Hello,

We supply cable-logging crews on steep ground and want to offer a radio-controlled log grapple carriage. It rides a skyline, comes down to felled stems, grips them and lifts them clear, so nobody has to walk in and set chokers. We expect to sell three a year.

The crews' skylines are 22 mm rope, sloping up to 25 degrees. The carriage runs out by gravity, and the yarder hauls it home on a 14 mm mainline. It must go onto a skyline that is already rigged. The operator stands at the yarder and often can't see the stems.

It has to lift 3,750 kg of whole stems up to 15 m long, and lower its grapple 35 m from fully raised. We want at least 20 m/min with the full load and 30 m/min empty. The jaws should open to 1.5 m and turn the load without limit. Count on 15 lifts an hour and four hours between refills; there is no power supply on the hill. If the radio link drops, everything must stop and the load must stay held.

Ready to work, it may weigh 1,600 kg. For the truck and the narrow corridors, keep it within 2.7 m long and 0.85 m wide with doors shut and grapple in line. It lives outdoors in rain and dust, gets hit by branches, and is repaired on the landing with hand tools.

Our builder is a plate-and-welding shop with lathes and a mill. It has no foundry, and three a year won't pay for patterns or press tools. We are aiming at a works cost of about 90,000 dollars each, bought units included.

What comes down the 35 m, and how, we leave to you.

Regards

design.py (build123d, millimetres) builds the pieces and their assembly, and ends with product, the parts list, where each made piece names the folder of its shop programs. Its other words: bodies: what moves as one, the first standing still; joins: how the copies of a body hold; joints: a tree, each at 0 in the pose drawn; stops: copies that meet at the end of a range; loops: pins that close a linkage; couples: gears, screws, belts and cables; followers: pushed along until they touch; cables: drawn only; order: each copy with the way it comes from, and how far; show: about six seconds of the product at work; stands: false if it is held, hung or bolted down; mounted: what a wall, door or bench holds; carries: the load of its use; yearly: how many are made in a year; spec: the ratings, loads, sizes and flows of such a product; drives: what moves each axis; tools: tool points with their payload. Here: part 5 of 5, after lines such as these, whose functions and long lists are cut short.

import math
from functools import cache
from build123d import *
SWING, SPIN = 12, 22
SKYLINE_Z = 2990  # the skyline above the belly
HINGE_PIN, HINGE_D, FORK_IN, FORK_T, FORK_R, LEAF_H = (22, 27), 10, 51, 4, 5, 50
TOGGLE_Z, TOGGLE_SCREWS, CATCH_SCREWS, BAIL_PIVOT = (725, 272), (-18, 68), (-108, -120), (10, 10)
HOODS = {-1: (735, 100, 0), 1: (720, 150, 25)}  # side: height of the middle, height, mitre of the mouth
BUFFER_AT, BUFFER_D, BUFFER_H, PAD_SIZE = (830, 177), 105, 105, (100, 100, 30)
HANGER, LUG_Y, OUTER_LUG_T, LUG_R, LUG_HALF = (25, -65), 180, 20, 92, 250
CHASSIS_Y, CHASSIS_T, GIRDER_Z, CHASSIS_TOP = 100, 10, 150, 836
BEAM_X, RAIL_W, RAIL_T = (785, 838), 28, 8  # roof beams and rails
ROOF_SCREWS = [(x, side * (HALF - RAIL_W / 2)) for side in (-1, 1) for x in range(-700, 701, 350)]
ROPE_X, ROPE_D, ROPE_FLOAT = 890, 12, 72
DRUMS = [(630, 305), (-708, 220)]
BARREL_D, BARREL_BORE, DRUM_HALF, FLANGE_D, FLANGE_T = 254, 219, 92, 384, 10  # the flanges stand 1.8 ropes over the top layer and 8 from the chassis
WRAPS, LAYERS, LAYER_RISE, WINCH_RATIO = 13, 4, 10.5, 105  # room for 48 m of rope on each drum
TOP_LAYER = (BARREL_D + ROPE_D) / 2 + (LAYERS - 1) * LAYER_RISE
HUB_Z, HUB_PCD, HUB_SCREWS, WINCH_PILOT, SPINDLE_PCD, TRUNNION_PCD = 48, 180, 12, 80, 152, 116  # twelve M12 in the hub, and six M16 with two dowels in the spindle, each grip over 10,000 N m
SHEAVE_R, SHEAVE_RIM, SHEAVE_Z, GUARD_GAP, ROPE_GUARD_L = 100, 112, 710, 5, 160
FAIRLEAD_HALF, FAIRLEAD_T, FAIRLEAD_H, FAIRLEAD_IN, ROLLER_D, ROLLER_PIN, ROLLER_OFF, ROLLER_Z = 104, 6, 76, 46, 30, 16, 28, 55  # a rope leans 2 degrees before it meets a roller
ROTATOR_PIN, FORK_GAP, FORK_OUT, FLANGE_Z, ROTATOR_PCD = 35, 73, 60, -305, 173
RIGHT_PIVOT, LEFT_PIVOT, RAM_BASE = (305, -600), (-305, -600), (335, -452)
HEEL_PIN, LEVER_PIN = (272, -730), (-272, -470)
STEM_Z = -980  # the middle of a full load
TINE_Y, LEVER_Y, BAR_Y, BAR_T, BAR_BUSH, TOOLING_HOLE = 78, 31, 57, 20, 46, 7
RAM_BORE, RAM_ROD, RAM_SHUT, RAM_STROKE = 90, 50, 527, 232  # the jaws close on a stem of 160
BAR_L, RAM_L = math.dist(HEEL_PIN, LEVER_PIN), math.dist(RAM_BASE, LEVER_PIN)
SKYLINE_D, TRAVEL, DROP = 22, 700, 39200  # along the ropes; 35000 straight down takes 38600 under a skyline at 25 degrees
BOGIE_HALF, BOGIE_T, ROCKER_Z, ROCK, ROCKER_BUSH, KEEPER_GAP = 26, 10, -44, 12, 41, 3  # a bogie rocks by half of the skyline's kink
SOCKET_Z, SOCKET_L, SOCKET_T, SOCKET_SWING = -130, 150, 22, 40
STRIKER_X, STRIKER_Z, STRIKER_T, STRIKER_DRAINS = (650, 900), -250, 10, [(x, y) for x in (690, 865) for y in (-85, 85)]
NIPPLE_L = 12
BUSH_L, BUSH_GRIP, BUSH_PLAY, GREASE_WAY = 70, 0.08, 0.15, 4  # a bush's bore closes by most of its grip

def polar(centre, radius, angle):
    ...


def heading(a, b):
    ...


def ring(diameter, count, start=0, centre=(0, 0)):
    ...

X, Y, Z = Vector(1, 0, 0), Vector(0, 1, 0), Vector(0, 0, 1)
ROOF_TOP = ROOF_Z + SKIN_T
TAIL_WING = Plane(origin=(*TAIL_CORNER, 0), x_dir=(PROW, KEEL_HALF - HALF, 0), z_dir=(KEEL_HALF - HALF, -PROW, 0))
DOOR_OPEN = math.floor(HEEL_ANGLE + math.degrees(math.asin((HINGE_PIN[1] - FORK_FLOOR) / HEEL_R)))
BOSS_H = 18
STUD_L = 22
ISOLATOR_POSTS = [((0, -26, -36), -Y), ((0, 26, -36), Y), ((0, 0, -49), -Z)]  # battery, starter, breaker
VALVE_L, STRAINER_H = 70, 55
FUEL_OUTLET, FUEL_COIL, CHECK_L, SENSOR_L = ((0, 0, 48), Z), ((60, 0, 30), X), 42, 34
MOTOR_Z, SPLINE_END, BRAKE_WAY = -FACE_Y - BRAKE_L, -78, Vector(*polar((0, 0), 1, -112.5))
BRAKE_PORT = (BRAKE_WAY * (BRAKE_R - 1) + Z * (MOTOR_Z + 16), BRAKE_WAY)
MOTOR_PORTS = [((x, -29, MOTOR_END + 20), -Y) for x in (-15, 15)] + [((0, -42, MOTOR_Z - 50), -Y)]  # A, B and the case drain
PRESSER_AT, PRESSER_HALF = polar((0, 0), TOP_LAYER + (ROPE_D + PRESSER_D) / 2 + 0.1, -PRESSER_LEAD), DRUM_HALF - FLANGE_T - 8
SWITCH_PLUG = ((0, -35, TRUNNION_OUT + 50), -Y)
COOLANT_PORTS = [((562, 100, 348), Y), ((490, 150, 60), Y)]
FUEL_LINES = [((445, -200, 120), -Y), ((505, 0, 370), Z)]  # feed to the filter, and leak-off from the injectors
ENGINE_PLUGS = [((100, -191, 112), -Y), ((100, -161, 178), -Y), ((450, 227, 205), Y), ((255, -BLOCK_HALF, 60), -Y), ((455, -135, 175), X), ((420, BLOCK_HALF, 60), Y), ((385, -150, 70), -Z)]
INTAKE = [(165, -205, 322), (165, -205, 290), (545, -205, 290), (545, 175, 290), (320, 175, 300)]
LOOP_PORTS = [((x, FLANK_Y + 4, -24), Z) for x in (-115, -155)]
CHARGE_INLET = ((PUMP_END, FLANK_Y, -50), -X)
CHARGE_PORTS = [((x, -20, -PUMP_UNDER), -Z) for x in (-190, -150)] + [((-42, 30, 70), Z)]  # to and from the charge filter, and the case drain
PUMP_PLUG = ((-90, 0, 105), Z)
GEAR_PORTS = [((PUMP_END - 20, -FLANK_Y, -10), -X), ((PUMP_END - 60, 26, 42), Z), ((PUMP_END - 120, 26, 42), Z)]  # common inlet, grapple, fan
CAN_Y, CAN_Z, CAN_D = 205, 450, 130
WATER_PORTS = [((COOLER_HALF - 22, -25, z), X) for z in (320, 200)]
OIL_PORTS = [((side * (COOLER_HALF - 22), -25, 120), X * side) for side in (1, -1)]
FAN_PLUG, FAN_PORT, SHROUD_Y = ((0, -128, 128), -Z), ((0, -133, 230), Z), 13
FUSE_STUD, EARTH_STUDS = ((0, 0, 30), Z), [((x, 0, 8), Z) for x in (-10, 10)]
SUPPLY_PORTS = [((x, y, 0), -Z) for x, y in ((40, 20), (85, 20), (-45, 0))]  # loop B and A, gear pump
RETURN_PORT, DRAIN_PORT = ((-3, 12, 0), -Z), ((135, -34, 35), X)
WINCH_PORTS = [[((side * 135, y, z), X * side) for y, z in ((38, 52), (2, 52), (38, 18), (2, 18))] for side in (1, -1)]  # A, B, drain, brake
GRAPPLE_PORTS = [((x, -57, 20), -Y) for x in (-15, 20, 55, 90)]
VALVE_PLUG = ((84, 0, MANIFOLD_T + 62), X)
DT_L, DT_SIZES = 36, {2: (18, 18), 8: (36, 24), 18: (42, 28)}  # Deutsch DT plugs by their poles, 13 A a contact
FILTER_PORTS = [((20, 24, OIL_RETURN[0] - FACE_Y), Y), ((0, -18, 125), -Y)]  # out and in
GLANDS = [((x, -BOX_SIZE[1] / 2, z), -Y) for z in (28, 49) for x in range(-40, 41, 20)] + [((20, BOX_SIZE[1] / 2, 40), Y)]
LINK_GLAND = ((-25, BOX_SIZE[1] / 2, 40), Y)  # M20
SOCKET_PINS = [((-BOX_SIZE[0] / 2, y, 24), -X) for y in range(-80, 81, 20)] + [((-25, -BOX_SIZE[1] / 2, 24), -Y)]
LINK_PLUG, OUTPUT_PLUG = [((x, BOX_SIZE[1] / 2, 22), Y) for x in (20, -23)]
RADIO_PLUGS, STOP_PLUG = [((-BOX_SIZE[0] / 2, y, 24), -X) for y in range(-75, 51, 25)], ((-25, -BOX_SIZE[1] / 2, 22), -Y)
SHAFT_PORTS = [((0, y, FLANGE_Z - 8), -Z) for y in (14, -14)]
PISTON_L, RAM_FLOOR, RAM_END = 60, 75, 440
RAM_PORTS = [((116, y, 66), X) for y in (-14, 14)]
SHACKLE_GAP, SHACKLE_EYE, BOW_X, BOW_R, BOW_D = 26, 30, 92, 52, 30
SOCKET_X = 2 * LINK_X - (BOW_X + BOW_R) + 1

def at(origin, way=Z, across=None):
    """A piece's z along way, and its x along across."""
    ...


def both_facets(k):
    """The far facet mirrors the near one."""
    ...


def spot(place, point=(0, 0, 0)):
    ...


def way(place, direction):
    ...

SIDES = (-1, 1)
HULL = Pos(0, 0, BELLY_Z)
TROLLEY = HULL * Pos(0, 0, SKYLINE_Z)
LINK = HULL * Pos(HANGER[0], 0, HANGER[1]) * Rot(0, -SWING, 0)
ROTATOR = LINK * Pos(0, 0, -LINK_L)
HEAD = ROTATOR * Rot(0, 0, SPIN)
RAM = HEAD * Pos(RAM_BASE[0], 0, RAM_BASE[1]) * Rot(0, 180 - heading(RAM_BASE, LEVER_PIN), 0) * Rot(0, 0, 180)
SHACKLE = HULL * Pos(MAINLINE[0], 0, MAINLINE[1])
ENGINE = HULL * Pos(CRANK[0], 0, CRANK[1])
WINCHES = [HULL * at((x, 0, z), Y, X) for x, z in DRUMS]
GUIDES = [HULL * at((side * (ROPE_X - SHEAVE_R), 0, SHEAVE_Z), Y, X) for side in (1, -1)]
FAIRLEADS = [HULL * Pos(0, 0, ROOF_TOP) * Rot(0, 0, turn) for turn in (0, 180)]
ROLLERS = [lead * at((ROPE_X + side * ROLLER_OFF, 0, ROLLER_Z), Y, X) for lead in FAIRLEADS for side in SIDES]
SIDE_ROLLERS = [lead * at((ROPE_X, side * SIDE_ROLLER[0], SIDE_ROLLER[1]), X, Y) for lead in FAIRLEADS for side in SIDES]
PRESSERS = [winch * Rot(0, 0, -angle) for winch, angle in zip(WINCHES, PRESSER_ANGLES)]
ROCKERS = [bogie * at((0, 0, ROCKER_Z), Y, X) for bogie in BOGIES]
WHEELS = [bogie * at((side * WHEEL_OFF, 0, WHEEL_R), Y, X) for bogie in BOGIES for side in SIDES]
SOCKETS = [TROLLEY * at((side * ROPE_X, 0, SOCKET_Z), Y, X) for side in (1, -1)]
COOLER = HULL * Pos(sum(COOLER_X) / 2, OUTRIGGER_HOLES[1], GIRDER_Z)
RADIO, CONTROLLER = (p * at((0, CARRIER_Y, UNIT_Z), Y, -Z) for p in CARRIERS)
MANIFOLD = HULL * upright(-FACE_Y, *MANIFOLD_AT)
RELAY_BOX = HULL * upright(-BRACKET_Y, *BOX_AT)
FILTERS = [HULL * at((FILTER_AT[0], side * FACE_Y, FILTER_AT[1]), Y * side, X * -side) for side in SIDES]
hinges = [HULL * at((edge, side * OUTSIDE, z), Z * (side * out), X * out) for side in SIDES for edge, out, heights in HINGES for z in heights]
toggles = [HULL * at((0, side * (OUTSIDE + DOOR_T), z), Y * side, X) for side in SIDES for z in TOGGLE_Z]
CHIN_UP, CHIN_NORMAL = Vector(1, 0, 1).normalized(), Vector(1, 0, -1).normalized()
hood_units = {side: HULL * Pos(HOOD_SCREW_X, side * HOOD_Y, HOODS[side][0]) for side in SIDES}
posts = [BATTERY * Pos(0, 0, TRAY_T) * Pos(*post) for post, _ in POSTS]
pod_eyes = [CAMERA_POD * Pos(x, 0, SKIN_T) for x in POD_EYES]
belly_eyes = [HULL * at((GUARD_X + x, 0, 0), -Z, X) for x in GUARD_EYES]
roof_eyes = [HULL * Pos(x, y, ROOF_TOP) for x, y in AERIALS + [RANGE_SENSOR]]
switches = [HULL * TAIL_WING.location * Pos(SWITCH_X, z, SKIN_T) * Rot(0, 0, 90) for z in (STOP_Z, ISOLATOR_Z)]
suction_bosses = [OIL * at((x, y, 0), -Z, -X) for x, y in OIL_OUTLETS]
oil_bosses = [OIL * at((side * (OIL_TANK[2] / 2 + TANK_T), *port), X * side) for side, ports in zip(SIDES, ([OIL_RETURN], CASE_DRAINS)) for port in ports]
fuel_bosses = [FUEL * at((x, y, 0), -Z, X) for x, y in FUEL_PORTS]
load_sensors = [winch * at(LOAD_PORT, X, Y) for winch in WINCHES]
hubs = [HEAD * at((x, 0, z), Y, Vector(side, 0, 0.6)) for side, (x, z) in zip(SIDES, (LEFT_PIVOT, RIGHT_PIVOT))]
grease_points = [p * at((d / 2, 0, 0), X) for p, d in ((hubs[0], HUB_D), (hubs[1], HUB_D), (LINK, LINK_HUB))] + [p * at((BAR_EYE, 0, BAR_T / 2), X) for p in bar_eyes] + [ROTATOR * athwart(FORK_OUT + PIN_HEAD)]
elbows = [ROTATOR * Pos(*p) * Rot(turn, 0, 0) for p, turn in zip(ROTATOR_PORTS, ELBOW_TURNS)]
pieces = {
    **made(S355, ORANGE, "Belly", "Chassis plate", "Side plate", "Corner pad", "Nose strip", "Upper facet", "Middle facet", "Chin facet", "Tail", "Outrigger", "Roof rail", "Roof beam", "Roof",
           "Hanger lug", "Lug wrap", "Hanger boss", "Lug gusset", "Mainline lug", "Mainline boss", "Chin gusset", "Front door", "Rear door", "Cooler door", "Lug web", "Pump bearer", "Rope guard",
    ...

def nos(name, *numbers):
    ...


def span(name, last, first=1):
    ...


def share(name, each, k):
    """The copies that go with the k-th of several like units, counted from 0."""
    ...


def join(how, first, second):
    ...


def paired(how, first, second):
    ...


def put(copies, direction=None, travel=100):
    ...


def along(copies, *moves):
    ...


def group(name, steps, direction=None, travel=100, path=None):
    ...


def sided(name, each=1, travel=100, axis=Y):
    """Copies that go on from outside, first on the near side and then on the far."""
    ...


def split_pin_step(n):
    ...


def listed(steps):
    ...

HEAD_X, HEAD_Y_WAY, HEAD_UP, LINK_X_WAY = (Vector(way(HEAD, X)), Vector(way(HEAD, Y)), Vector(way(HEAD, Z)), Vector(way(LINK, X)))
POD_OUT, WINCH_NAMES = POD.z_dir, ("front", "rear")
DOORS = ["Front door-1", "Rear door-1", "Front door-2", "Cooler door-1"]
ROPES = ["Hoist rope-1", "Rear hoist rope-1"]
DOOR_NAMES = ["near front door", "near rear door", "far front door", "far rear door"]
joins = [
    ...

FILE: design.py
    *[j for k in (1, 2) for j in [
        *join("weld", nos("Side plate", k), [f"{name}-{k}" for name in ("Upper facet", "Middle facet", "Chin facet", "Roof rail")] + nos("Corner pad", k, k + 2) + span("Roof beam", 2) + share("Outrigger", 4, k - 1) + share("Hinge fork", 4, k - 1)),
        *join("weld", nos("Chassis plate", k), share("Outrigger", 4, k - 1) + span("Roof beam", 2) + nos("Hanger boss", k) + nos("Lug wrap", k) + span("Lug web", 3) + ["Pump bearer-1"]),
        *join("weld", nos("Striker plate", k), share("Trolley cheek", 2, k - 1) + share("Striker gusset", 2, k - 1)),
        *join("weld", nos("Fairlead", k), share("Fairlead wall", 2, k - 1)),
        *join("press", nos("Winch brake", k), share("Spindle dowel", 2, k - 1)),
        *join("weld", nos("Hanger lug", k), nos("Hanger boss", k) + nos("Lug wrap", k) + share("Lug gusset", 2, k - 1)),
        *join("weld", nos("Middle facet", k), nos("Upper facet", k) + nos("Chin facet", k)),
        *join("weld", nos("Drum barrel", k), share("Drum flange", 2, k - 1) + nos("Drum hub", k)),
        [f"Drum hub-{k}", f"Drum bearing outer-{k}", "press"],
        [ROPES[k - 1], f"Drum barrel-{k}", "linked"],
        *join("press", nos("Guide sheave", k), nos("Guide bush", k) + share("Wiper seal", 2, k - 1)),
        *join("press", nos("Jaw hub", k), share("Bush", 2, k - 1)),
        *join("press", nos("Guide bar", k), share("Bar bush", 2, k - 1)),
        *join("snap", nos("Link pin", k), share("Circlip", 2, k - 1)),
        *join("weld", nos("Head plate", k), ["Head top-1", "Head cover-1"] + share("Head rib", 2, k - 1) + span("Head bar", 2)),
        *join("weld", nos("Jaw tine", k), ["Jaw hub-1", "Tine tube-1", f"Tine strip-{k}"]),
        *join("weld", nos("Jaw cheek", k), ["Jaw hub-2", "Jaw tip-1", "Back strip-1", "Throat strip-1", "Grip strip-1", f"Heel web-{k}"]),
        *join("weld", nos("Heel plate", k), ["Jaw hub-2", f"Heel web-{k}"]),
    ]],
    *join("weld", ["Jaw hub-1"], span("Jaw lever", 2)),
    *join("weld", ["Mainline lug-1"], ["Mainline boss-1"] + span("Chin gusset", 4)),
    *paired("weld", ["Lamp hood-1", "Camera hood-1"], span("Upper facet", 2)),
    *join("weld", ["Belly guard-1"], span("Guard end", 2)),
    *join("weld", ["Roof-1"], span("Buffer pad", 2) + ["Filler guard-1"]),
    *paired("weld", span("Buffer pad", 4), span("Weld nut", 4)),
    *join("weld", ["Filler guard-1"], span("Lid nut", 2)),
    *[j for k, door_copy in enumerate(DOORS) for j in join("weld", [door_copy], share("Hinge leaf", 2, k))],
    *paired("snap", span("Hinge pin", 8), span("Hinge clip", 8)),
    *join("weld", ["Pod guard-1"], span("Pod end", 2)),
    ["Battery strap-1", "Strap pad-1", "glue"],
    ["Cooler-1", "Cooler seal-1", "glue"],
    *join("clamp", ["Battery-1"], ["Main fuse-1", "Earth terminal-1"]),
    *join("weld", ["Oil tank shell-1"], ["Oil tank end-1", "Oil tank wall-1", "Oil tank baffle-1", "Oil tank lid-1", "Gauge pad-1", "Cover ring-1"] + span("Tank lug", 4) + span("Suction boss", 2) + ["Tank boss-7"]),
    *join("weld", ["Oil tank lid-1"], ["Oil tank end-1", "Oil tank wall-1", "Filler neck-1"]),
    *join("weld", ["Tank boss-1"], ["Oil tank end-1", "Drop tube-1"]),
    *join("weld", ["Oil tank wall-1"], nos("Tank boss", 2, 3)),
    *join("weld", ["Fuel tank shell-1"], span("Fuel tank wall", 2) + span("Tank lug", 8, 5) + nos("Tank boss", 4, 5, 6, 8) + ["Fuel tank lid-1"]),
    *join("weld", ["Fuel tank lid-1"], span("Fuel tank wall", 2) + ["Filler neck-2"]),
    *join("weld", ["Link web-1"], ["Link hub-1", "Link eye-1"]),
    *join("press", ["Link hub-1"], span("Link bush", 2)),
    ["Link eye-1", "Eye bush-1", "press"],
    *paired("weld", span("Pin flag", 3), span("Pivot pin", 3)),
]

# ---------------------------------------------------------------- Order of assembly
hull_steps = [
    put(["Belly-1"]),
    put(span("Chassis plate", 2), Z, 200),
    put(span("Hanger lug", 2), -Z),
    *sided("Hanger boss", travel=130),
    put(["Pin stop-9"], Y),
    put(span("Lug wrap", 2), -Z, 170),
    put(span("Lug gusset", 4), -Z, 170),
    *group("nose", [put(["Nose strip-1"]), put(nos("Weld nut", 5, 6), -X), put(span("Weld nut", 10, 7), -POD_OUT)], X),
    put(span("Lug web", 3) + ["Pump bearer-1"], Z, 900),
    *group("tail", [put(["Tail-1"]), put(span("Weld nut", 14, 11), X)], -X),
    put(["Switch guard-1"], TAIL_WING.z_dir),
    *sided("Side plate"),
    put(span("Outrigger", 8), Z, 800),
    along(["Relay bracket-1"], (0, 5, 0), (0, 0, 800)),
    put(span("Roof beam", 2), Z),
    put(span("Roof rail", 2), Z),
    put(span("Chin facet", 2), X, 400),
    put(span("Middle facet", 2), X, 200),
    put(span("Upper facet", 2), X),
    put(nos("Corner pad", 1, 3), -Y),
    put(nos("Corner pad", 2, 4), Y),
    *sided("Hinge fork", 4),
    put(["Mainline lug-1"], CHIN_NORMAL, 200),
    put(["Mainline boss-1"], -Y, 400),
    put(span("Chin gusset", 4), CHIN_NORMAL, 200),
    put(["Lamp hood-1", "Camera hood-1"], X),
    *group("belly guard", [put(["Belly guard-1"]), *sided("Guard end", axis=X)], -Z),
]


def winch_steps(k):
    n, end, aside, inward = k + 1, WINCH_NAMES[k], (-35, 108)[k], (-130, 130)[k]
    upward, past_beam = [(0, 0, 60), (aside, 0, 0), (0, 0, 800)], math.copysign(BEAM_X[0] - FLANGE_D / 2 - 5, DRUMS[k][0]) - DRUMS[k][0]
    round_brake = [(0, 0, 0, 0, -75, -75), (0, 0, 0, -75, -97, 90)][k]
    drum = [
        put([f"Drum barrel-{n}"]),
        put([f"Drum flange-{2 * n - 1}"], -Y),
        put([f"Drum flange-{2 * n}"], Y),
        put([f"Drum hub-{n}"], Y),
        put([f"Drum bearing outer-{n}", f"Drum bearing inner-{n}"], Y),
        put([f"Gearbox housing-{n}", f"Gearbox spindle-{n}", f"Gearbox input-{n}"], -Y, 160),
        put(share("Hub screw, thread lock", HUB_SCREWS, k), Y),
        {"put": [ROPES[k]], "in_place": "wound"},
        put([f"Rope screw, thread lock-{n}"], -Y * SIDES[k]),
    ]
    motor = [put([f"Winch brake-{n}"]), put(share("Spindle dowel", 2, k), Y), put([f"Winch motor-{n}", f"Motor shaft-{n}"], -Y), put(share("Motor screw, thread lock", 4, k), -Y, 150)]
    wipers = [put([seal], Y * side) for seal, side in zip(share("Wiper seal", 2, k), SIDES)]
    guide = [put([f"Guide sheave-{n}"]), put([f"Guide bush-{n}"], Y), *wipers, put([f"Guide axle-{n}"], Y, 200)]
    return [
        *group(f"{end} drum", drum, path=[(past_beam, 0, 0), (0, 0, 900)]),
        along([f"Trunnion-{n}"], (0, 50, 0), *upward),
        put(share("Trunnion screw, thread lock", 4, k), Y, 50),
        *group(f"{end} motor", motor, path=[(0, -35, 0), (0, 0, 120), (aside, 0, 0), (0, -300, 0)]),
        *[along([screw], (0, -65, 0), *[(step, 0, 0)] * bool(step), (0, 0, 900)) for screw, step in zip(share("Spindle screw, thread lock", 6, k), round_brake)],
        along([f"Load sensor-{n}"], (45, 0, 0), (0, 0, 900)),
        along([f"Limit switch-{n}", f"Limit shaft-{n}"], (0, 75, 0), *upward),
        put(share("Switch screw, thread lock", 2, k), Y, 90),
        along([f"Rope presser-{n}", f"Presser roller-{n}"], *([(0, 0, -50), (-230, 0, 0)], [(120, 0, 0)])[k], (0, 0, 900)),
        *[put([screw], Y * side, 50) for screw, side in zip(share("Presser screw, thread lock", 2, k), SIDES)],
        *group(f"{end} guide", guide, path=[(inward, 0, 0), (0, 0, 320)]),
        *[along([bolt], (0, side * 45, 0), (inward, 0, 0), (0, 0, 320)) for bolt, side in zip(share("Guide bolt, thread lock", 2, k), SIDES)],
    ]


engine_steps = [
    put(["Engine-1"]),
    put(["Pump coupling-1"], -X),
    put(span("Coupling screw, thread lock", 6), -X),
    put(["Pump adapter-1"], -X),
    put(span("Adapter screw, thread lock", 8), -X),
    put(["Hoist pump-1"], -X),
    put(span("Pump screw, thread lock", 2), -X, 250),
    put(["Gear pump-1"], -X),
    put(span("Gear pump screw, thread lock", 2), -X, 180),
    put(["Engine mount-5"], -Z),
    *sided("Engine foot", 2),
    *sided("Foot screw, thread lock", 4, 150),
    put(["Air cleaner-1"], -Y, 150),
    put(["Silencer-1"], Y, 150),
    *sided("Bracket screw, thread lock", 2, 200),
]


def tank_steps(name, k, inside):
    return [
        put([f"{name} tank shell-1"]),
        *inside,
        put([f"{name} tank lid-1"], Z),
        put([f"Filler neck-{k + 1}"], Z),
        put(share("Tank lug", 4, k), -Z),
    ]


oil_steps = tank_steps("Oil", 0, [put(["Oil tank baffle-1"], Z, 300), *group("return", [put(["Oil tank end-1"]), put(["Tank boss-1"], -X), put(["Drop tube-1"], X)], -X, 180), put(["Oil tank wall-1"], X)]) + [
    put(["Gauge pad-1"], -Y),
    put(["Cover ring-1"], Y),
    put(span("Suction boss", 2) + ["Tank boss-7"], -Z),
    put(nos("Tank boss", 2, 3), X),
    put(span("Suction valve", 2) + ["Drain plug-1"], -Z, 180),
    put(["Hose fitting-1"], -X),
    put(nos("Hose fitting", 2, 3), X),
]
fuel_steps = tank_steps("Fuel", 1, sided("Fuel tank wall", axis=X)) + [put(nos("Tank boss", 4, 5, 6, 8), -Z), put(["Fuel valve-1", "Check valve-1", "Fuel sensor-1", "Drain plug-2"], -Z)]
relay_steps = [put(["Relay box-1"]), put(["Relay board-1"], -Y), put(span("Board screw, thread lock", 6), -Y), put(["Relay box lid-1"], -Y), put(span("Box lid screw", 4), -Y)]
pod_steps = [put(["Pod guard-1"]), *sided("Pod end"), put(["Pod window-1"], -POD_OUT), put(span("Window screw", 4), POD_OUT), put(span("Window nut", 4), -POD_OUT)]
roof_steps = [
    put(["Roof-1"]),
    put(span("Buffer pad", 2) + ["Filler guard-1"], Z),
    put(span("Weld nut", 2), X),
    put(span("Lid nut", 2), Z),
    put(span("Aerial", 2) + ["Range sensor-1"], Z),
    put(span("Stud nut", 8, 6), -Z),
]


def fairlead_steps(k):
    """The side rollers go in first, under the long ones."""
    steps = [put([f"Fairlead-{k + 1}"]), put(share("Fairlead wall", 2, k), Z)]
    for name, pin, first, out in (("Side roller", "Side roller pin", 4, X * -SIDES[k]), ("Rope roller", "Roller pin", 0, Y * -SIDES[k])):
        for n in (2 * k, 2 * k + 1):
            inner, outer = share("Roller bearing", 2, first + n)
            steps += group(f"{name.lower()} {n + 1}", [put([f"{name}-{n + 1}"]), put([inner], -out), put([outer], out)], Z)
        steps += [put(share(pin, 2, k), out, 250), put(share("Roller clip", 2, first // 2 + k), -out, 25)]
    return group(f"{WINCH_NAMES[k]} fairlead", steps, Z)


def door_fittings(k):
    """The toggle halves, keepers, screws and nuts on door k."""
    side, front = k // 2, k % 2 == 0
    mine = [4 * side + n for n in ((3, 4) if front else (1, 2))]
    toggle = share("Toggle latch", 2, side) + share("Latch bail", 2, side) if front else share("Latch catch", 2, side)
    bolted = mine + [8 + 8 * side + n for n in ((1, 2, 5, 6) if front else (3, 4, 7, 8))]
    return toggle, nos("Latch keeper", *mine), nos("Door screw", *bolted), nos("Door nut", *bolted)


def door_steps(k):
    out = Y * SIDES[k // 2]
    toggle, keeper, screw, lock_nut = door_fittings(k)
    latches = [put(toggle[n::2], out) for n in (0, 1)]
    return [
        *group(DOOR_NAMES[k], [put([DOORS[k]]), put(share("Hinge leaf", 2, k), out), *latches, put(keeper, out), put(screw, out), put(lock_nut, -out)], out),
        put(share("Hinge pin", 2, k), Z, 75),
        put(share("Hinge clip", 2, k), -X, 20),
    ]


frame_steps = [
    *group("hull", hull_steps),
    *group("camera cradle", [put(["Pod cradle-1"]), put(["Camera-1"] + span("Spot lamp", 2), POD_OUT), put(span("Stud nut", 3), -POD_OUT)], POD_OUT),
    put(span("Cradle screw, thread lock", 4), POD_OUT, 120),
    put(["Camera-2", "Spot lamp-3"], -Z, 130),
    put(nos("Stud nut", 4, 5), Z, 900),
    put(span("Hose grommet", 2), -Z),
    *[along([f"Lead grommet-{k + 1}"], Vector(way(p, Z)) * 14 * side, (0, 0, 250)) for k, (p, side) in enumerate(zip(both_facets(0), SIDES))],
    put(["Stop button-1"], TAIL_WING.z_dir),
    put(["Panel nut-1"], -TAIL_WING.z_dir, 40),
    along(["Battery isolator-1"], TAIL_WING.z_dir * -40, (180, 0, 0), (0, 0, 800)),
    put(["Panel nut-2"], TAIL_WING.z_dir),
    put(["Isolator key-1"], TAIL_WING.z_dir),
    *winch_steps(0),
    *winch_steps(1),
    along(["Oil filter-1"], (0, -5, 0), (130, 0, 0), (0, 0, 500)),
    along(["Oil filter-2"], (0, 5, 0), (130, 0, 0), (0, 0, 500)),
    *sided("Filter screw, thread lock", 2, 30),
    put(span("Engine mount", 4), Z, 800),
    *group("power unit", engine_steps, Z, 850),
    *[along(share("Mount screw, thread lock", 2, k), (0, 0, 40), (0, side * 200, 0)) for k, side in enumerate(SIDES)],
    put(["Mount screw, thread lock-5"], -Z, 220),
    *[along([f"Unit carrier-{k + 1}"], (0, 0, 30), (0, side * 200, 0)) for k, side in enumerate(SIDES)],
    *[along(share("Carrier screw, thread lock", 2, k), (0, 0, 40), (0, side * 200, 0)) for k, side in enumerate(SIDES)],
    *[along([copy], (0, 0, 10), (0, side * 200, 0)) for copy, side in zip(("Radio unit-1", "Controller-1"), SIDES)],
    *group("relay box", relay_steps, path=[(0, 0, 5), (0, -200, 0)]),
    *[put(share("Box screw, thread lock", 4, k), Y * side) for k, side in enumerate((-1, 1, -1))],
    put(["Cooler-1"], Z, 780),
    put(span("Cooler screw, thread lock", 2), Z, 40),
    put(["Cooler seal-1"], Y),
    along(["Battery tray-1"], (0, 0, 20), (0, -250, 0)),
    along(["Battery-1"], (0, 0, 30), (0, -250, 0)),
    *group("battery strap", [put(["Battery strap-1"]), put(["Strap pad-1"], -Z, 220)], path=[(0, 0, 30), (0, -250, 0)]),
    put(span("Battery screw, thread lock", 2), Z, 40),
    along(["Main fuse-1", "Earth terminal-1"], (0, 0, 25), (0, -150, 0)),
    put(["Valve manifold-1"], -Y, 250),
    put(span("Manifold screw, thread lock", 4), -Y, 250),
    *group("oil tank", oil_steps, Z, 450),
    *group("fuel tank", fuel_steps, Z, 450),
    put(nos("Tank screw, thread lock", 1, 3, 5, 7), -Y, 250),
    along(span("Tank shim", 3), (-45, 0, 0), (0, 250, 0)),
    along(["Tank shim-4"], (0, 0, -35), (0, 250, 0)),
    put(nos("Tank screw, thread lock", 2, 4, 6, 8), Y, 250),
    along(["Level gauge-1"], (0, -3, 0), (0, 0, -15), (0, -100, 0)),
    put(span("Gauge bolt", 2), -Y),
    put(["Cover gasket-1"], Y),
    put(["Tank cover-1"], Y),
    put(span("Cover screw, thread lock", 8), Y),
    *group("roof", roof_steps, Z),
    put(span("Roof screw, thread lock", len(ROOF_SCREWS)), Z),
    put(span("Filler cap", 2), Z),
    put(["Filler lid-1"], Z),
    put(span("Lid screw, thread lock", 2), Y),
    *fairlead_steps(0),
    *fairlead_steps(1),
    put(span("Fairlead screw, thread lock", 4), Z),
    put(span("Buffer", 2), Z),
    put(["Work lamp-1", "Zoom camera-1"], X),
    along(["Hood screw, thread lock-1"], (0, 25, 0), (100, 0, 0)),
    along(["Hood screw, thread lock-2"], (0, -25, 0), (100, 0, 0)),
    *group("rear rope guard", [put(["Tail cover-1"]), put(["Rope guard-2"], X)], -X),
    put(span("Tail screw, thread lock", 4), -X),
    *group("front rope guard", [put(["Bumper plate-1"]), put(["Rope guard-1"], -X)], X),
    put(["Bumper-1"], X),
    put(span("Bumper washer", 2), X),
    put(span("Bumper screw, thread lock", 2), X),
    *group("pod guard", pod_steps, POD_OUT),
    *sided("Pod washer"),
    *sided("Pod screw, thread lock"),
    *[step for k in (1, 0, 3, 2) for step in door_steps(k)],
    *sided("Rubber latch", 4),
    *sided("Latch screw, thread lock", 4),
]

left_jaw_steps = [
    put(["Jaw hub-1"]),
    *sided("Jaw lever", axis=HEAD_Y_WAY),
    *sided("Jaw tine", axis=HEAD_Y_WAY),
    put(["Tine tube-1"], -HEAD_X, 150),
    put(span("Tine strip", 2), HEAD_X, 300),
    put(["Bush-1"], -HEAD_Y_WAY),
    put(["Bush-2"], HEAD_Y_WAY),
    put(["Grease nipple-1"], way(hubs[0], X)),
]
right_jaw_steps = [
    put(["Jaw hub-2"]),
    put(["Jaw cheek-1"], -HEAD_Y_WAY, 130),
    put(["Jaw tip-1"], HEAD_Y_WAY),
    put(["Jaw cheek-2"], HEAD_Y_WAY, 130),
    *[put([f"{name} strip-1"], HEAD_Y_WAY) for name in ("Back", "Throat", "Grip")],
    *sided("Heel web", axis=HEAD_Y_WAY),
    *sided("Heel plate", axis=HEAD_Y_WAY),
    put(["Bush-3"], -HEAD_Y_WAY),
    put(["Bush-4"], HEAD_Y_WAY),
    put(["Grease nipple-2"], way(hubs[1], X)),
]
head_steps = [
    put(["Head plate-1"]),
    put(["Head cover-1"], HEAD_Y_WAY),
    put(["Head plate-2"], HEAD_Y_WAY),
    put(["Head top-1"], HEAD_UP),
    put(span("Head bar", 2), HEAD_UP),
    *sided("Head rib", 2, axis=HEAD_Y_WAY),
    put(["Rotator housing-1", "Rotator shaft-1"], HEAD_UP),
    put(span("Flange bolt", 6), -HEAD_UP, 450),
    *[along([copy], HEAD_UP * 24, Vector(way(HEAD, (x, y, 0))) * 3) for copy, (x, y) in zip(span("Flange nut", 6), ring(ROTATOR_PCD, 6))],
    put(span("Port elbow", 4), LINK_X_WAY, 20),
]
grapple_steps = [
    *group("left jaw", left_jaw_steps),
    *[step for k in (0, 1) for step in group(("near bar", "far bar")[k], [
        put([f"Guide bar-{k + 1}"]),
        put(share("Bar bush", 2, k), HEAD_Y_WAY),
        *[put([f"Grease nipple-{n + 1}"], way(grease_points[n], Z)) for n in (2 * k + 3, 2 * k + 4)],
    ], HEAD_UP, 300)],
    put(["Cylinder barrel-1", "Cylinder rod-1"], HEAD_UP, 200),
    put(["Link pin-1"], HEAD_Y_WAY, 240),
    *group("right jaw", right_jaw_steps, HEAD_X - HEAD_UP * 0.5, 200),
    put(["Link pin-2"], HEAD_Y_WAY, 240),
    put(nos("Circlip", 1, 3), -HEAD_Y_WAY),
    put(nos("Circlip", 2, 4), HEAD_Y_WAY),
    *group("head", head_steps, HEAD_UP, 400),
    *[step for n in (1, 2, 3) for step in group(f"flagged pin {n}", [put([f"Pivot pin-{n}"]), put([f"Pin flag-{n}"], -HEAD_Y_WAY)], -HEAD_Y_WAY, 280)],
    put(span("Flag screw, thread lock", 3), -HEAD_Y_WAY),
]
link_steps = [
    put(["Link web-1"]),
    put(["Link hub-1"], HEAD_UP),
    put(["Link eye-1"], LINK_X_WAY),
    *sided("Link bush"),
    put(["Eye bush-1"], LINK_X_WAY),
    put(["Grease nipple-3"], LINK_X_WAY),
]
carriage_steps = [
    *frame_steps,
    *group("link", link_steps, -HEAD_UP, 200),
    put(["Hanger pin-1"], Y, 500),
    put(["Hanger washer-1"], -Y),
    put(["Hanger nut-1"], -Y),
    split_pin_step(9),
    *group("grapple", grapple_steps, -HEAD_UP, 120),
    put(["Rotator pin-1"], LINK_X_WAY, 200),
    put(["Grease nipple-8"], LINK_X_WAY),
    put(["Axle washer-9"], -LINK_X_WAY),
    put(["Axle nut-9"], -LINK_X_WAY),
    split_pin_step(10),
    *group("shackle", [put(["Shackle bow-1"]), along(["Coupling half-1"], (-85, 0, 0), (0, 0, 120))], X, 120),
    put(["Shackle bolt-1"], -Y, 170),
    put(["Shackle nut-1"], Y),
    put(["Coupling half-2"], X),
    put(["Coupling pin-1"], -Z),
    put(["Wedge socket-1"], X),
    put(["Socket pin-1"], -Y),
    put(["Rope clip-1"], X),
]


def wheel_steps(k):
    outer, inner = share("Sheave bearing outer", 2, k), share("Sheave bearing inner", 2, k)
    return group(f"sheave {k + 1}", [put([f"Skyline sheave-{k + 1}"]), put([outer[0], inner[0]], -Y), put([f"Middle spacer-{k + 1}"], Y), put([outer[1], inner[1]], Y)], -Y, 150)


def bogie_steps(k):
    cheek, bush, spacers = share("Bogie cheek", 2, k), share("Rocker bush", 2, k), share("Side spacer", 4, k)
    return [
        put([cheek[1]]),
        put(share("Pin stop", 2, k), Y),
        put([bush[1]], Y),
        put(share("Trolley axle", 2, k), Y, 140),
        put(spacers[1::2], -Y, 150),
        *wheel_steps(2 * k),
        *wheel_steps(2 * k + 1),
        put(spacers[::2], -Y),
        put([cheek[0]], -Y),
        put([bush[0]], -Y),
        put(share("Axle washer", 2, k), -Y),
        put(share("Axle nut", 2, k), -Y),
        *map(split_pin_step, (2 * k + 1, 2 * k + 2)),
    ]


trolley_steps = [
    put(["Trolley beam-1"]),
    put(nos("Trolley cheek", 1, 4), -Y),
    put(nos("Trolley cheek", 2, 3), Y),
    put(span("Pin stop", 8, 5), Y),
    put(span("Striker plate", 2), -Z),
    put(span("Striker gusset", 4), Z, 300),
    put(nos("Buffer pad", 3, 4), -Z),
    put(nos("Weld nut", 3, 4), -X),
    put(nos("Buffer", 3, 4), -Z),
]
order = [
    put(["Skyline-1"]),
    *sided("Skyline stop", travel=200, axis=X),
    *[step for k in (0, 1) for step in group(f"{WINCH_NAMES[k]} bogie", bogie_steps(k), Z, 200)],
    put(span("Rope keeper", 2), -Z),
    *group("trolley frame", trolley_steps, -Z, 200),
    put(span("Rope socket", 2), -Z, 200),
    put(nos("Socket spacer", 1, 2), X, 300),
    put(nos("Socket spacer", 3, 4), -X, 300),
    put(span("Trolley pin", 4), Y, 160),
    put(span("Axle washer", 8, 5), -Y),
    put(span("Axle nut", 8, 5), -Y),
    *map(split_pin_step, range(5, 9)),
    *group("carriage", carriage_steps, -Z),
]

# ---------------------------------------------------------------- Bodies and joints
bodies = {
    "skyline": ["Skyline-1"] + span("Skyline stop", 2),
    "trolley": listed(trolley_steps) + span("Trolley pin", 4) + span("Socket spacer", 4) + span("Axle washer", 8, 5) + span("Axle nut", 8, 5) + span("Split pin", 8, 5),
    **{f"{end} bogie": [c for c in listed(bogie_steps(k)) if "sheave" not in c and "outer" not in c] for k, end in enumerate(WINCH_NAMES)},
    **{f"{end} {name}": [f"{piece}-{k + 1}"] for name, piece in (("keeper", "Rope keeper"), ("socket", "Rope socket"), ("presser", "Presser roller")) for k, end in enumerate(WINCH_NAMES)},
    **{f"sheave {k + 1}": [f"Skyline sheave-{k + 1}"] + share("Sheave bearing outer", 2, k) for k in range(4)},
    **{f"{end} drum": [f"{name}-{k + 1}" for name in ("Drum barrel", "Drum hub", "Gearbox housing", "Drum bearing outer", "Limit shaft", "Rope screw, thread lock")]
       + [ROPES[k]] + share("Drum flange", 2, k) + share("Hub screw, thread lock", HUB_SCREWS, k) for k, end in enumerate(WINCH_NAMES)},
    **{f"{end} rotor": [f"Motor shaft-{k + 1}", f"Gearbox input-{k + 1}"] for k, end in enumerate(WINCH_NAMES)},
    **{f"{end} guide": [f"Guide sheave-{k + 1}", f"Guide bush-{k + 1}"] + share("Wiper seal", 2, k) for k, end in enumerate(WINCH_NAMES)},
    **{f"roller {k + 1}": [copy] + share("Roller bearing", 2, k) for k, copy in enumerate(span("Rope roller", 4) + span("Side roller", 4))},
    **{name: [DOORS[k]] + share("Hinge leaf", 2, k) + [c for copies in door_fittings(k) for c in copies if "bail" not in c] for k, name in enumerate(DOOR_NAMES)},
    **{f"bail {n}": [f"Latch bail-{n}"] for n in range(1, 5)},
    "shackle": ["Shackle bow-1", "Shackle bolt-1", "Shackle nut-1"],
    "coupling": span("Coupling half", 2) + ["Coupling pin-1"],
    "socket": ["Wedge socket-1", "Socket pin-1", "Rope clip-1"],
    "link": listed(link_steps),
    "rotator": ["Rotator housing-1", "Rotator pin-1", "Grease nipple-8", "Axle washer-9", "Axle nut-9", "Split pin-10"] + span("Port elbow", 4),
    "head": [c for c in listed(head_steps) if c != "Rotator housing-1" and "elbow" not in c] + span("Pivot pin", 3) + span("Pin flag", 3) + span("Flag screw, thread lock", 3),
    "left jaw": listed(left_jaw_steps) + ["Link pin-1"] + span("Circlip", 2),
    "right jaw": listed(right_jaw_steps) + ["Link pin-2"] + span("Circlip", 4, 3),
    **{name: [f"Guide bar-{k + 1}"] + share("Bar bush", 2, k) + nos("Grease nipple", 2 * k + 4, 2 * k + 5) for k, name in enumerate(("near bar", "far bar"))},
    "barrel": ["Cylinder barrel-1"],
    "rod": ["Cylinder rod-1"],
}
bodies["frame"] = [c for c in listed(order) if not any(c in copies for copies in bodies.values())]


def joint(name, on, moves, place, axis=Z, kind="hinge", **more):
    return {"name": name, "type": kind, "on": on, "moves": moves, "at": spot(place), "axis": way(place, axis), **more}


def jaw_point(point):
    return HEAD * at((point[0], 0, point[1]), Y, X)


LIFT = SKYLINE_Z + STRIKER_Z - STRIKER_T - (ROOF_TOP + PAD_SIZE[2] + BUFFER_H)  # until the buffers meet the trolley
ROPE_PER_DEGREE = math.radians(TOP_LAYER)
RAM_RANGE = [math.ceil(RAM_SHUT - RAM_L), math.floor(RAM_SHUT + RAM_STROKE - RAM_L)]
ROPE_TOPS = [TROLLEY * Pos(side * ROPE_X, 0, SOCKET_Z - SOCKET_L) for side in (1, -1)]

joints = [
    joint("travel", "skyline", "trolley", TROLLEY, X, "slide", range=[-TRAVEL, TRAVEL], holds_by="load"),
    *[joint(f"{end} bogie", "trolley", f"{end} bogie", p, range=[-ROCK, ROCK], holds_by="load") for end, p in zip(WINCH_NAMES, ROCKERS)],
    *[joint(f"sheave {k + 1}", f"{WINCH_NAMES[k // 2]} bogie", f"sheave {k + 1}", p) for k, p in enumerate(WHEELS)],
    *[joint(f"{end} keeper", "trolley", f"{end} keeper", p) for end, p in zip(WINCH_NAMES, ROCKERS)],
    # Each rope's eye hangs loose on its pin, and follows the rope under a sloping skyline.
    *[joint(f"{end} socket", "trolley", f"{end} socket", p, range=[-SOCKET_SWING, SOCKET_SWING], holds_by="load") for end, p in zip(WINCH_NAMES, SOCKETS)],
    joint("hoist", "trolley", "frame", TROLLEY * Pos(0, 0, SOCKET_Z - SOCKET_L), -Z, "cord", range=[-LIFT, DROP - LIFT]),
    # The drums' range and ratio are those of the top layer; each layer under it holds 0.9 m less, so the full drop takes four turns more
    *[joint(f"{end} winch", "frame", f"{end} drum", p, range=[round((LIFT - DROP) / ROPE_PER_DEGREE), math.floor(LIFT / ROPE_PER_DEGREE)]) for end, p in zip(WINCH_NAMES, WINCHES)],
    *[joint(f"{end} rotor", "frame", f"{end} rotor", p * Pos(0, 0, MOTOR_Z)) for end, p in zip(WINCH_NAMES, WINCHES)],
    *[joint(f"{end} guide", "frame", f"{end} guide", p, kind="turn-slide", range=[BUSH_L / 2 - CHASSIS_Y, CHASSIS_Y - BUSH_L / 2]) for end, p in zip(WINCH_NAMES, GUIDES)],
    *[joint(f"roller {k + 1}", "frame", f"roller {k + 1}", p) for k, p in enumerate(ROLLERS + SIDE_ROLLERS)],
    *[joint(f"{end} presser", "frame", f"{end} presser", p * Pos(*PRESSER_AT)) for end, p in zip(WINCH_NAMES, PRESSERS)],
    *[joint(name, "frame", name, hinges[2 * k] * Pos(*HINGE_PIN, 0), -Z, range=[0, DOOR_OPEN], after={f"bail {k // 2 * 2 + n}": 100 for n in (1, 2)},
            holds_by=[f"Latch bail-{k // 2 * 2 + 1}", f"Latch catch-{k // 2 * 2 + 1}"]) for k, name in enumerate(DOOR_NAMES)],
    *[joint(f"bail {k + 1}", DOOR_NAMES[k // 2 * 2], f"bail {k + 1}", p * Pos(BAIL_PIVOT[0], 0, BAIL_PIVOT[1]), Y, range=[0, 100], holds_by="hand") for k, p in enumerate(toggles)],
    joint("mainline", "frame", "shackle", SHACKLE, Y, range=[-30, 60], holds_by="load", slack=True),
    joint("coupling", "shackle", "coupling", SHACKLE * Pos(BOW_X + BOW_R, 0, 0), Y, range=[-20, 20], holds_by="load", slack=True),
    joint("socket", "coupling", "socket", SHACKLE * Pos(SOCKET_X, 0, 0), Y, range=[-20, 20], holds_by="load", slack=True),
    # Swing and tilt have no stops: their ranges are those of work on a steep skyline
    joint("swing", "frame", "link", LINK, -Y, range=[-45 - SWING, 45 - SWING], holds_by="load"),
    joint("tilt", "link", "rotator", ROTATOR, X, range=[-45, 45], holds_by="load"),
    joint("rotator", "rotator", "head", HEAD * Pos(0, 0, -180)),
    joint("left jaw", "head", "left jaw", jaw_point(LEFT_PIVOT)),
    joint("right jaw", "head", "right jaw", jaw_point(RIGHT_PIVOT)),
    *[joint(name, "left jaw", name, jaw_point(LEVER_PIN) * Pos(0, 0, side * (BAR_Y + BAR_T / 2))) for side, name in zip(SIDES, ("near bar", "far bar"))],
    joint("barrel", "head", "barrel", jaw_point(RAM_BASE)),
    joint("grip", "barrel", "rod", RAM * Pos(RAM_END, 0, 0), X, "slide", range=RAM_RANGE),
]
loops = [{"between": [name, jaw], "at": spot(jaw_point(pin) * Pos(0, 0, y)), "axis": list(HEAD_Y_WAY)}
         for name, jaw, pin, y in (("near bar", "right jaw", HEEL_PIN, -BAR_Y - BAR_T / 2), ("far bar", "right jaw", HEEL_PIN, BAR_Y + BAR_T / 2), ("rod", "left jaw", LEVER_PIN, 0))]

couples = [
    *[{"follows": f"sheave {n}", "drive": "travel", "friction": True, "between": [f"Skyline sheave-{n}", "Skyline-1"]} for n in range(1, 5)],
    *[{"follows": f"{end} rotor", "drive": f"{end} winch", "ratio": -WINCH_RATIO, "between": [f"Gearbox input-{k + 1}", f"Gearbox housing-{k + 1}"], "unit": True} for k, end in enumerate(WINCH_NAMES)],
    *[{"follows": "hoist", "drive": f"{WINCH_NAMES[k]} winch", "ratio": -ROPE_PER_DEGREE, "drum": ROPES[k]} for k in (1, 0)],
]
# The skyline sets each bogie's angle: it rocks until both of its sheaves lie on the rope.
followers = [{"joint": f"{end} bogie", "between": [f"Skyline sheave-{2 * k + 1}", "Skyline-1"], "pushed": True} for k, end in enumerate(WINCH_NAMES)]
stops = [
    {"joint": "travel", "at": -TRAVEL, "between": ["Bogie cheek-3", "Skyline stop-1"]},
    {"joint": "travel", "at": TRAVEL, "between": ["Bogie cheek-1", "Skyline stop-2"]},
    *[{"joint": name, "at": DOOR_OPEN, "between": [f"Hinge leaf-{2 * k + 1}", f"Hinge fork-{2 * k + 1}"]} for k, name in enumerate(DOOR_NAMES)],
]


# ---------------------------------------------------------------- Ropes, hoses and wiring
def point(body, place, where, direction):
    return [body, spot(place, where), way(place, Vector(direction).normalized())]


def hoist_rope(k):
    """From the trolley's socket through the fairlead and over the guide sheave to the drum's front side."""
    side = (1, -1)[k]
    sheave, drum, radius = (side * (ROPE_X - SHEAVE_R), SHEAVE_Z), DRUMS[k], TOP_LAYER + ROPE_D
    angle = heading(drum, sheave) - math.degrees(math.acos((radius - side * SHEAVE_R) / math.dist(drum, sheave)))
    (x1, z1), (x2, z2), (dx, dz) = polar(sheave, side * SHEAVE_R, angle), polar(drum, radius, angle), polar((0, 0), 1, angle - 90)
    return [point(f"{WINCH_NAMES[k]} socket", ROPE_TOPS[k], (0, 0, 0), -Z), point("frame", FAIRLEADS[k], (ROPE_X, 0, ROLLER_Z), -Z), point("frame", HULL, (side * ROPE_X, 0, SHEAVE_Z), -Z),
            point("frame", HULL, (x1, 0, z1), (dx, 0, dz)), point("frame", HULL, (x2, 0, z2), (dx, 0, dz))]


def ends(place, ports, length=NIPPLE_L):
    """The tips of a unit's connections and the ways they point, measured from the belly."""
    place = HULL.inverse() * place
    return [(Vector(spot(place, Vector(start) + direction * length)), Vector(way(place, direction))) for start, direction in ports]


def laid(kind, start, out, via, back, end):
    """A hose or lead that leaves each end straight, and rounds the corners between at over three diameters."""
    d, finish = kind
    radius = LOOP_BEND if kind == LOOP else BEND * d
    corners = [start[0], start[0] + start[1] * out, *map(Vector, via), end[0] + end[1] * back, end[0]] if out else [start[0], end[0]]
    marks = [(start[0], start[1])]
    for before, here, after in zip(corners, corners[1:], corners[2:]):
        arrive, leave = (here - before).normalized(), (after - here).normalized()
        if (turn := math.radians(arrive.get_angle(leave))) > 0.02:
            leg = radius * math.tan(turn / 2)
            marks += [(here - arrive * leg, arrive), (here + leave * leg, leave)]
    marks.append((end[0], -end[1]))
    return {"d": d, "finish": finish, "through": [point("frame" if p.Z > HANGER[1] - LUG_R else "rotator", HULL, p, direction) for p, direction in marks]}


BEND, LOOP_BEND = 3.3, 90  # in diameters; the least radius of a compact 420 bar hose
# Bores: suction 32, 0.9 m/s at 45 L/min; return 19, 4.1 m/s at 70 L/min; charge 13, 4.1 m/s at 33 L/min
SUCTION, RETURN, CHARGE, WATER, AIR, LOOP, PRESSURE, PILOT = [(d, "black rubber") for d in (42, 26, 20, 28, 44, 21, 17, 12)]
WRAPPED, PLUS = (17, "#d4b40a plastic"), (11, "red plastic")
LOOM, MINUS, POWER, LEAD = [(d, "black plastic") for d in (12, 11, 8, 6)]
STUD_END, FITTING_END = [((0, 0, -STUD_L), -Z)], [((0, 0, BOSS_H + 24), Z)]

oil_out, charge_feed = [ends(p, [((0, 0, BOSS_H + VALVE_L), Z)], 0)[0] for p in suction_bosses]
oil_back, oil_drain, motor_drain = [ends(p, FITTING_END, 0)[0] for p in oil_bosses]
fuel_out, fuel_coil = ends(fuel_bosses[0] * Pos(0, 0, BOSS_H), [FUEL_OUTLET, FUEL_COIL])
fuel_back, = ends(fuel_bosses[1], [((0, 0, BOSS_H + CHECK_L), Z)], 0)
front_load, rear_load, fuel_level = [ends(p, [((0, 0, SENSOR_L), Z)])[0] for p in load_sensors + [fuel_bosses[2] * Pos(0, 0, BOSS_H)]]
gear_in, gear_out, fan_pump = ends(ENGINE, GEAR_PORTS)
pump_a, pump_b, charge_out, charge_in, pump_drain, charge_inlet, pump_coils = ends(ENGINE, LOOP_PORTS + CHARGE_PORTS + [CHARGE_INLET, PUMP_PLUG])
block_b, block_a, block_p, block_t, block_drain = ends(MANIFOLD, SUPPLY_PORTS + [RETURN_PORT, DRAIN_PORT])
valve_coils, link_plug, output_plug, radio_stop = ends(MANIFOLD, [VALVE_PLUG], DT_L) + ends(CONTROLLER, [LINK_PLUG, OUTPUT_PLUG], DT_L) + ends(RADIO, [STOP_PLUG], DT_L)
block_front, block_rear, block_grapple = [ends(MANIFOLD, ports) for ports in WINCH_PORTS + [GRAPPLE_PORTS]]
front_motor, rear_motor = [ends(p, MOTOR_PORTS + [BRAKE_PORT]) for p in WINCHES]
charge_filter, return_filter = [ends(p, FILTER_PORTS) for p in FILTERS]
water_in, water_out, cooler_in, cooler_out, fan, fan_motor = ends(COOLER, WATER_PORTS + OIL_PORTS + [FAN_PLUG, FAN_PORT])
thermostat, water_pump, air_inlet = ends(ENGINE, COOLANT_PORTS + [(INTAKE[0], Z)], 0)
air_outlet, = ends(ENGINE, [((INTAKE[0][0], -CAN_Y, CAN_Z), -Z)], 85)
fuel_feed, leak_off, starter, starter_link, alternator, earth, engine_loom, engine_sensors, throttle = ends(ENGINE, FUEL_LINES + ENGINE_PLUGS)
plus, board_minus, minus = ends(posts[0], [FUSE_STUD]) + ends(posts[1], EARTH_STUDS)
stop_button, = ends(switches[0], [((0, 0, -34), -Z)], 0)
isolator = ends(switches[1], ISOLATOR_POSTS)
glands, pins, radio = ends(RELAY_BOX, GLANDS + [LINK_GLAND]), ends(CONTROLLER, SOCKET_PINS), ends(RADIO, RADIO_PLUGS)
pod, belly, roof = [[ends(p, STUD_END, 0)[0] for p in eyes] for eyes in (pod_eyes, belly_eyes, roof_eyes)]
work_lamp, zoom_camera = [ends(hood_units[side], [((-28, 0, HOODS[-1][0] - HOODS[side][0]), -X)], 0)[0] for side in SIDES]
limits = [ends(p, [SWITCH_PLUG])[0] for p in WINCHES]
rotator_ports = [ends(p, [((22, 0, 48), Z)], 0)[0] for p in elbows]

# Supply: battery 12 V 70 Ah and alternator 14 V 60 A, through the 250 A fuse on the plus post and the isolator.
#   Starting rail, 12 V 250 A for seconds, 35 mm2: fuse > isolator > starter > alternator; the return is the block's earth strap.
#   Board rail, 12 V 40 A, 10 mm2: the isolator's breaker > relay board J1, and J1 > the battery's minus post. All loads return on their own second core.
#   Stop rail, 12 V 10 A fuse, 6.7 A at the most at 14 V: board rail > stop button > the radio's stop contact > relay board. The contact opens on the operator's stop or a lost link.
#     The rail feeds the relay coils and the controller's pump and valve outputs, so that either centres the pump, vents both brakes, which set, shuts the jaws' valve,
#     which locks them, stops the engine and shuts the fuel tank.
#   Control rail, 12 V 10 A fuse, 6 A at the most: relay board > controller > sensors, throttle actuator and radio unit, which feeds the cameras.
#   Both rails reach the controller by the link lead, 8 x 1.5 mm2. It, the valve lead, 18 x 0.75 mm2, and the radio's stop lead end in Deutsch plugs of 13 A a contact.
#     The M12 sockets carry 2.6 A at the most with up to five poles, and 1.2 A with eight.
# Load or sensor: its driver or input, and its cable
#   Winch motors: hoist pump's two coils, 1.2 A, controller PWM outputs, pump lead. Oil: two loop hoses and a drain each; the manifold puts the two in series.
#   Brakes and rope trim: manifold's brake valve and trim valve, 1 A each, controller outputs, valve lead. Oil: a hose to each brake.
#     The controller trims the drums to equal counts of their encoders, and never levels the body: it rides parallel to the skyline, with its ropes square to the roof.
#   Rotator and jaw cylinder: manifold's four solenoids, 2.5 A each, one at a time, controller outputs, valve lead. Oil: four wrapped hoses, and two in the head.
#   Starter relay, 2 A, and fuel solenoid with the engine's glow timer, 1.5 A: relays K1 and K2, engine loom.   Fuel tank's valve, 0.8 A: relay K2, its own lead.
#   Throttle actuator, 2 A: controller PWM output, its own lead.
#   Fan: its own gear pump and hose; its bypass valve, 1.7 A, rests it while the engine is cold: relay K3, fan lead.
#   Four lamps, 4.5 A in all: relay K4, a lead each.   Stop button and radio's stop contact: J2, a lead each.
#   Limit switches: the upper contacts of both drums in series with the pump's lifting coil, the lower with its lowering coil, encoders on the controller's CAN, a lead each.
#   Range sensor and fuel level sensor: controller's analogue inputs, a lead each.
#   Load sensors on the motors: controller inputs, a lead each.   Sensors on the manifold's series link and lowering line: controller inputs, valve lead.
#     The drop across a motor is its rope's pull: 165 bar loaded, 42 empty, 33 with the grapple set down. Under 16 bar the pay-out ends.
#   Speed pickup, oil pressure, coolant temperature: controller inputs, sensor loom.   Cameras and aerials: radio unit, a lead each.
# No hose or lead crosses a rope's sweep, or comes within 50 mm of the exhaust.
# Inside the hull, leads run in corrugated conduit and hoses in abrasion sleeves, tied every 200 mm; they are drawn bare
cables = [
    *[{"d": ROPE_D, "finish": "#4a4f57 steel", "through": hoist_rope(k)} for k in (0, 1)],
    {"d": 14, "finish": "#4a4f57 steel", "through": [point("socket", SHACKLE, (SOCKET_X + x, 0, 0), X) for x in (100, 205, 1000)]},  # the mainline, to the yarder
    *[{"d": 12, "finish": WRAPPED[1], "through": [point("head", HEAD, Vector(top) + down * NIPPLE_L, down), point("head", HEAD, (55, top[1], -372), X), point("barrel", RAM, Vector(port) + out * NIPPLE_L, -out)]}
      for (top, down), (port, out) in zip(SHAFT_PORTS, RAM_PORTS)],
    # Hydraulics
    laid(SUCTION, oil_out, 70, [], 60, gear_in),
    laid(SUCTION, charge_feed, 90, [], 60, charge_inlet),
    laid(RETURN, oil_back, 50, [], 50, return_filter[0]),
    laid(PRESSURE, fan_pump, 55, [], 140, fan_motor),
    laid(AIR, air_outlet, 0, [], 0, air_inlet),
    laid(LOOP, pump_a, 105, [], 75, block_a),
    laid(LOOP, pump_b, 105, [], 75, block_b),
    laid(LOOP, block_front[0], 45, [(40, -190, 510)], 120, front_motor[0]),
    laid(LOOP, block_front[1], 50, [(-55, -210, 485), (580, -280, 480)], 80, front_motor[1]),
    laid(LOOP, block_rear[0], 95, [], 110, rear_motor[0]),
    laid(LOOP, block_rear[1], 115, [], 65, rear_motor[1]),
    laid(PILOT, block_front[2], 10, [(250, -265, 420)], 40, front_motor[2]),
    laid(PILOT, block_front[3], 25, [(170, -165, 590)], 35, front_motor[3]),
    laid(PILOT, block_rear[2], 25, [(-665, -130, 475)], 25, rear_motor[2]),
    laid(PILOT, block_rear[3], 80, [], 40, rear_motor[3]),
    laid(PRESSURE, gear_out, 55, [], 50, block_p),
    laid(RETURN, block_t, 195, [(-100, 185, 415)], 145, cooler_in),
    laid(RETURN, cooler_out, 90, [], 120, return_filter[1]),
    laid(CHARGE, charge_out, 125, [(-455, -55, 150), (-500, -105, 295), (-690, -145, 355)], 205, charge_filter[1]),
    laid(CHARGE, charge_filter[0], 145, [(-775, -300, 670), (-570, -160, 415), (-405, 25, 135)], 50, charge_in),
    laid(PRESSURE, pump_drain, 120, [], 145, oil_drain),
    laid(PRESSURE, block_drain, 20, [(-95, -225, 475)], 80, motor_drain),
    # Hoses to the rotator, in spiral wrap. Below its last tie, beside the pumps, each lies in a free bight that pays out through the grommet as the hanger swings and tilts
    laid(WRAPPED, block_grapple[0], 20, [(-400, -115, 340), (-385, -80, 170), (-240, -70, 40), (-85, -65, 185), (-70, -65, -90), (20, -90, -205), (120, -165, -250)], 20, rotator_ports[0]),
    laid(WRAPPED, block_grapple[1], 20, [(-265, -10, 70), (-200, 0, 50), (-75, -35, 205), (-65, -35, -65), (20, -90, -165), (140, -95, -215)], 10, rotator_ports[1]),
    laid(WRAPPED, block_grapple[2], 20, [(-260, -40, 140), (-250, 50, 15), (-75, 35, 195), (-65, 35, -65), (20, 90, -165), (140, 95, -215)], 10, rotator_ports[2]),
    laid(WRAPPED, block_grapple[3], 15, [(-300, -110, 325), (-255, -75, 240), (-295, 65, 35), (-85, 60, 160), (-70, 60, -90), (20, 90, -205), (120, 165, -250)], 20, rotator_ports[3]),
    # Coolant and fuel
    laid(WATER, thermostat, 30, [(410, 255, 630), (0, 250, 485)], 10, water_in),
    laid(WATER, water_out, 375, [], 110, water_pump),
    laid(PILOT, fuel_out, 70, [(345, -295, 430)], 15, fuel_feed),
    laid(PILOT, leak_off, 110, [(440, 65, 675), (445, 125, 450)], 95, fuel_back),
    # Starting and supply
    laid(PLUS, plus, 90, [], 35, isolator[0]),
    laid(PLUS, isolator[1], 75, [(-700, -305, 430)], 35, starter),
    laid(PLUS, starter_link, 25, [(-40, -240, 575), (-115, 70, 520), (150, 250, 480)], 50, alternator),
    laid(MINUS, minus, 25, [(-200, -230, 430)], 35, earth),
    laid(POWER, isolator[2], 15, [(-190, -240, 90)], 10, glands[0]),
    laid(POWER, board_minus, 75, [(-210, -215, 305), (-105, -205, 30)], 10, glands[9]),
    # Relay board to its loads
    laid(LEAD, glands[1], 10, [(-190, -275, 90), (-625, -230, 130)], 20, stop_button),
    laid(LEAD, glands[10], 35, [(5, -280, 430)], 30, radio_stop),
    laid(POWER, glands[2], 65, [(5, -250, 85), (325, -210, 390)], 35, engine_loom),
    laid(POWER, glands[3], 10, [(-140, -240, 90), (-285, -60, 95)], 20, fan),
    laid(LOOM, glands[11], 40, [(-130, -195, 450), (-95, 25, 515), (-60, 270, 375)], 30, link_plug),
    laid(LEAD, glands[4], 30, [(-15, -230, 55), (515, -210, 165)], 30, fuel_coil),
    laid(LEAD, glands[5], 10, [(-200, -265, 90), (-250, -230, 85), (-380, -100, 70)], 20, belly[0]),
    laid(LEAD, glands[6], 95, [(420, -305, 135), (850, -110, 350)], 15, pod[0]),
    laid(LEAD, glands[7], 20, [(-20, -260, 70), (350, -100, 190), (445, 115, 235), (660, 145, 260), (850, 110, 350)], 15, pod[2]),
    laid(LEAD, glands[8], 20, [(-40, -275, 90), (355, -285, 115), (655, -300, 420), (825, -300, 625)], 65, work_lamp),
    # Controller to valves and sensors
    laid(LEAD, pins[1], 10, [(200, 280, 370), (20, 275, 505), (-180, 95, 495), (-195, 80, 490)], 15, pump_coils),
    laid(LOOM, output_plug, 35, [(-65, 275, 500), (-135, -105, 585)], 80, valve_coils),
    laid(LEAD, pins[0], 45, [(375, 190, 245), (390, -100, 210)], 105, front_load),
    laid(LEAD, pins[2], 20, [(115, 305, 425), (-50, 255, 245), (-270, 110, 200), (-475, -100, 180), (-590, -135, 185)], 20, rear_load),
    laid(LEAD, pins[9], 50, [], 15, fuel_level),
    laid(LEAD, pins[3], 20, [(190, 255, 370)], 10, engine_sensors),
    laid(LEAD, pins[4], 30, [(325, 225, 400)], 25, limits[0]),
    laid(LEAD, pins[5], 30, [(-325, 140, 205)], 30, limits[1]),
    laid(LEAD, pins[6], 10, [(165, 300, 380), (680, 290, 705)], 15, roof[2]),
    laid(LEAD, pins[7], 35, [(225, 265, 335), (390, 120, 220), (400, -110, 225)], 35, radio[5]),
    laid(LEAD, pins[8], 35, [(-5, 265, 315), (-50, 125, 215), (-35, -155, 210)], 15, throttle),
    # Radio unit to cameras and aerials
    laid(LEAD, radio[0], 25, [(70, -260, 350), (10, -235, 285), (-70, -215, 185), (-255, -105, 65)], 20, belly[1]),
    laid(LEAD, radio[1], 10, [(150, -290, 370), (500, -220, 405), (870, -100, 350)], 25, pod[1]),
    laid(LEAD, radio[2], 20, [(780, -110, 470), (850, 115, 605)], 40, zoom_camera),
    laid(LEAD, radio[3], 15, [(290, -300, 400), (665, -300, 685)], 10, roof[0]),
    laid(LEAD, radio[4], 15, [(220, -275, 365), (425, -190, 420), (430, 155, 415), (670, 150, 495)], 10, roof[1]),
]

product = {
    "name": "Remote-controlled log grapple carriage",
    "yearly": 3,
    "pieces": pieces,
    "bodies": bodies,
    "joins": joins,
    "joints": joints,
    "loops": loops,
    "couples": couples,
    "followers": followers,
    "stops": stops,
    "drives": [
        # 92 N m at 350 bar through 105:1, at 91%, pull 53 kN on a drum's top layer, and 61 kN at the 400 bar reliefs. The motors lie in series, so that is also the most that both pull together.
        # Weight and payload are 49.7 kN: half on each rope, or all on one, 8200 N m, when a snagged stem or the mainline pitches the body and the other goes slack.
        # Either brake alone holds 12600 N m, 1.5 times that; the gearbox bears 15000 N m at rest.
        # The pump's 78 L/min pass through both motors and give 3900 rpm, or 38 m/min light; with the full payload the engine's 33 kW give 25 m/min.
        *[{"joint": f"{end} winch", "by": [f"Winch motor-{k + 1}", f"Motor shaft-{k + 1}"], "rated": 8700, "peak": 10000, "speed": 222, "brake": True} for k, end in enumerate(WINCH_NAMES)],
        # The grapple's circuit works at 200 bar and is relieved at 207; the rotator's catalogue torque is for 250.
        {"joint": "rotator", "by": ["Rotator housing-1", "Rotator shaft-1"], "rated": 1700, "peak": 1890, "speed": 198},
        {"joint": "grip", "by": ["Cylinder barrel-1", "Cylinder rod-1"], "rated": 127000, "peak": 131000, "speed": 80, "brake": True},
    ],
    # The stems lie in both jaws, and ask up to 116 kN of the cylinder, 142 kN at the winches' peak; its check valve holds 190 kN. The payload is listed on the head
    "tools": [{"on": "Head plate-1", "at": spot(HEAD, (0, 0, STEM_Z)), "payload_kg": 3750}],
    "carries": [{"on": span("Jaw tine", 2) + span("Jaw cheek", 2), "newtons": 36800}],
    "cables": cables,
    "order": order,
    "show": [
        {"move": {"front winch": 120, "rear winch": 120, "grip": RAM_RANGE[0], "swing": -SWING}, "seconds": 1.4},
        {"move": {"front winch": 15, "rear winch": 15, "rotator": 68}, "seconds": 1},
        {"move": {"grip": 120}, "seconds": 1.6},
        {"move": {"front winch": 520, "rear winch": 520, "rotator": 248}, "seconds": 1.8},
        {"move": {"travel": TRAVEL - 50, "swing": -SWING - 15}, "seconds": 1.4},
    ],
    "stands": False,
    "mounted": ["Skyline-1"],
    "spec": {"grams": 1350000, "volts": 12, "use": "outdoor"},
}
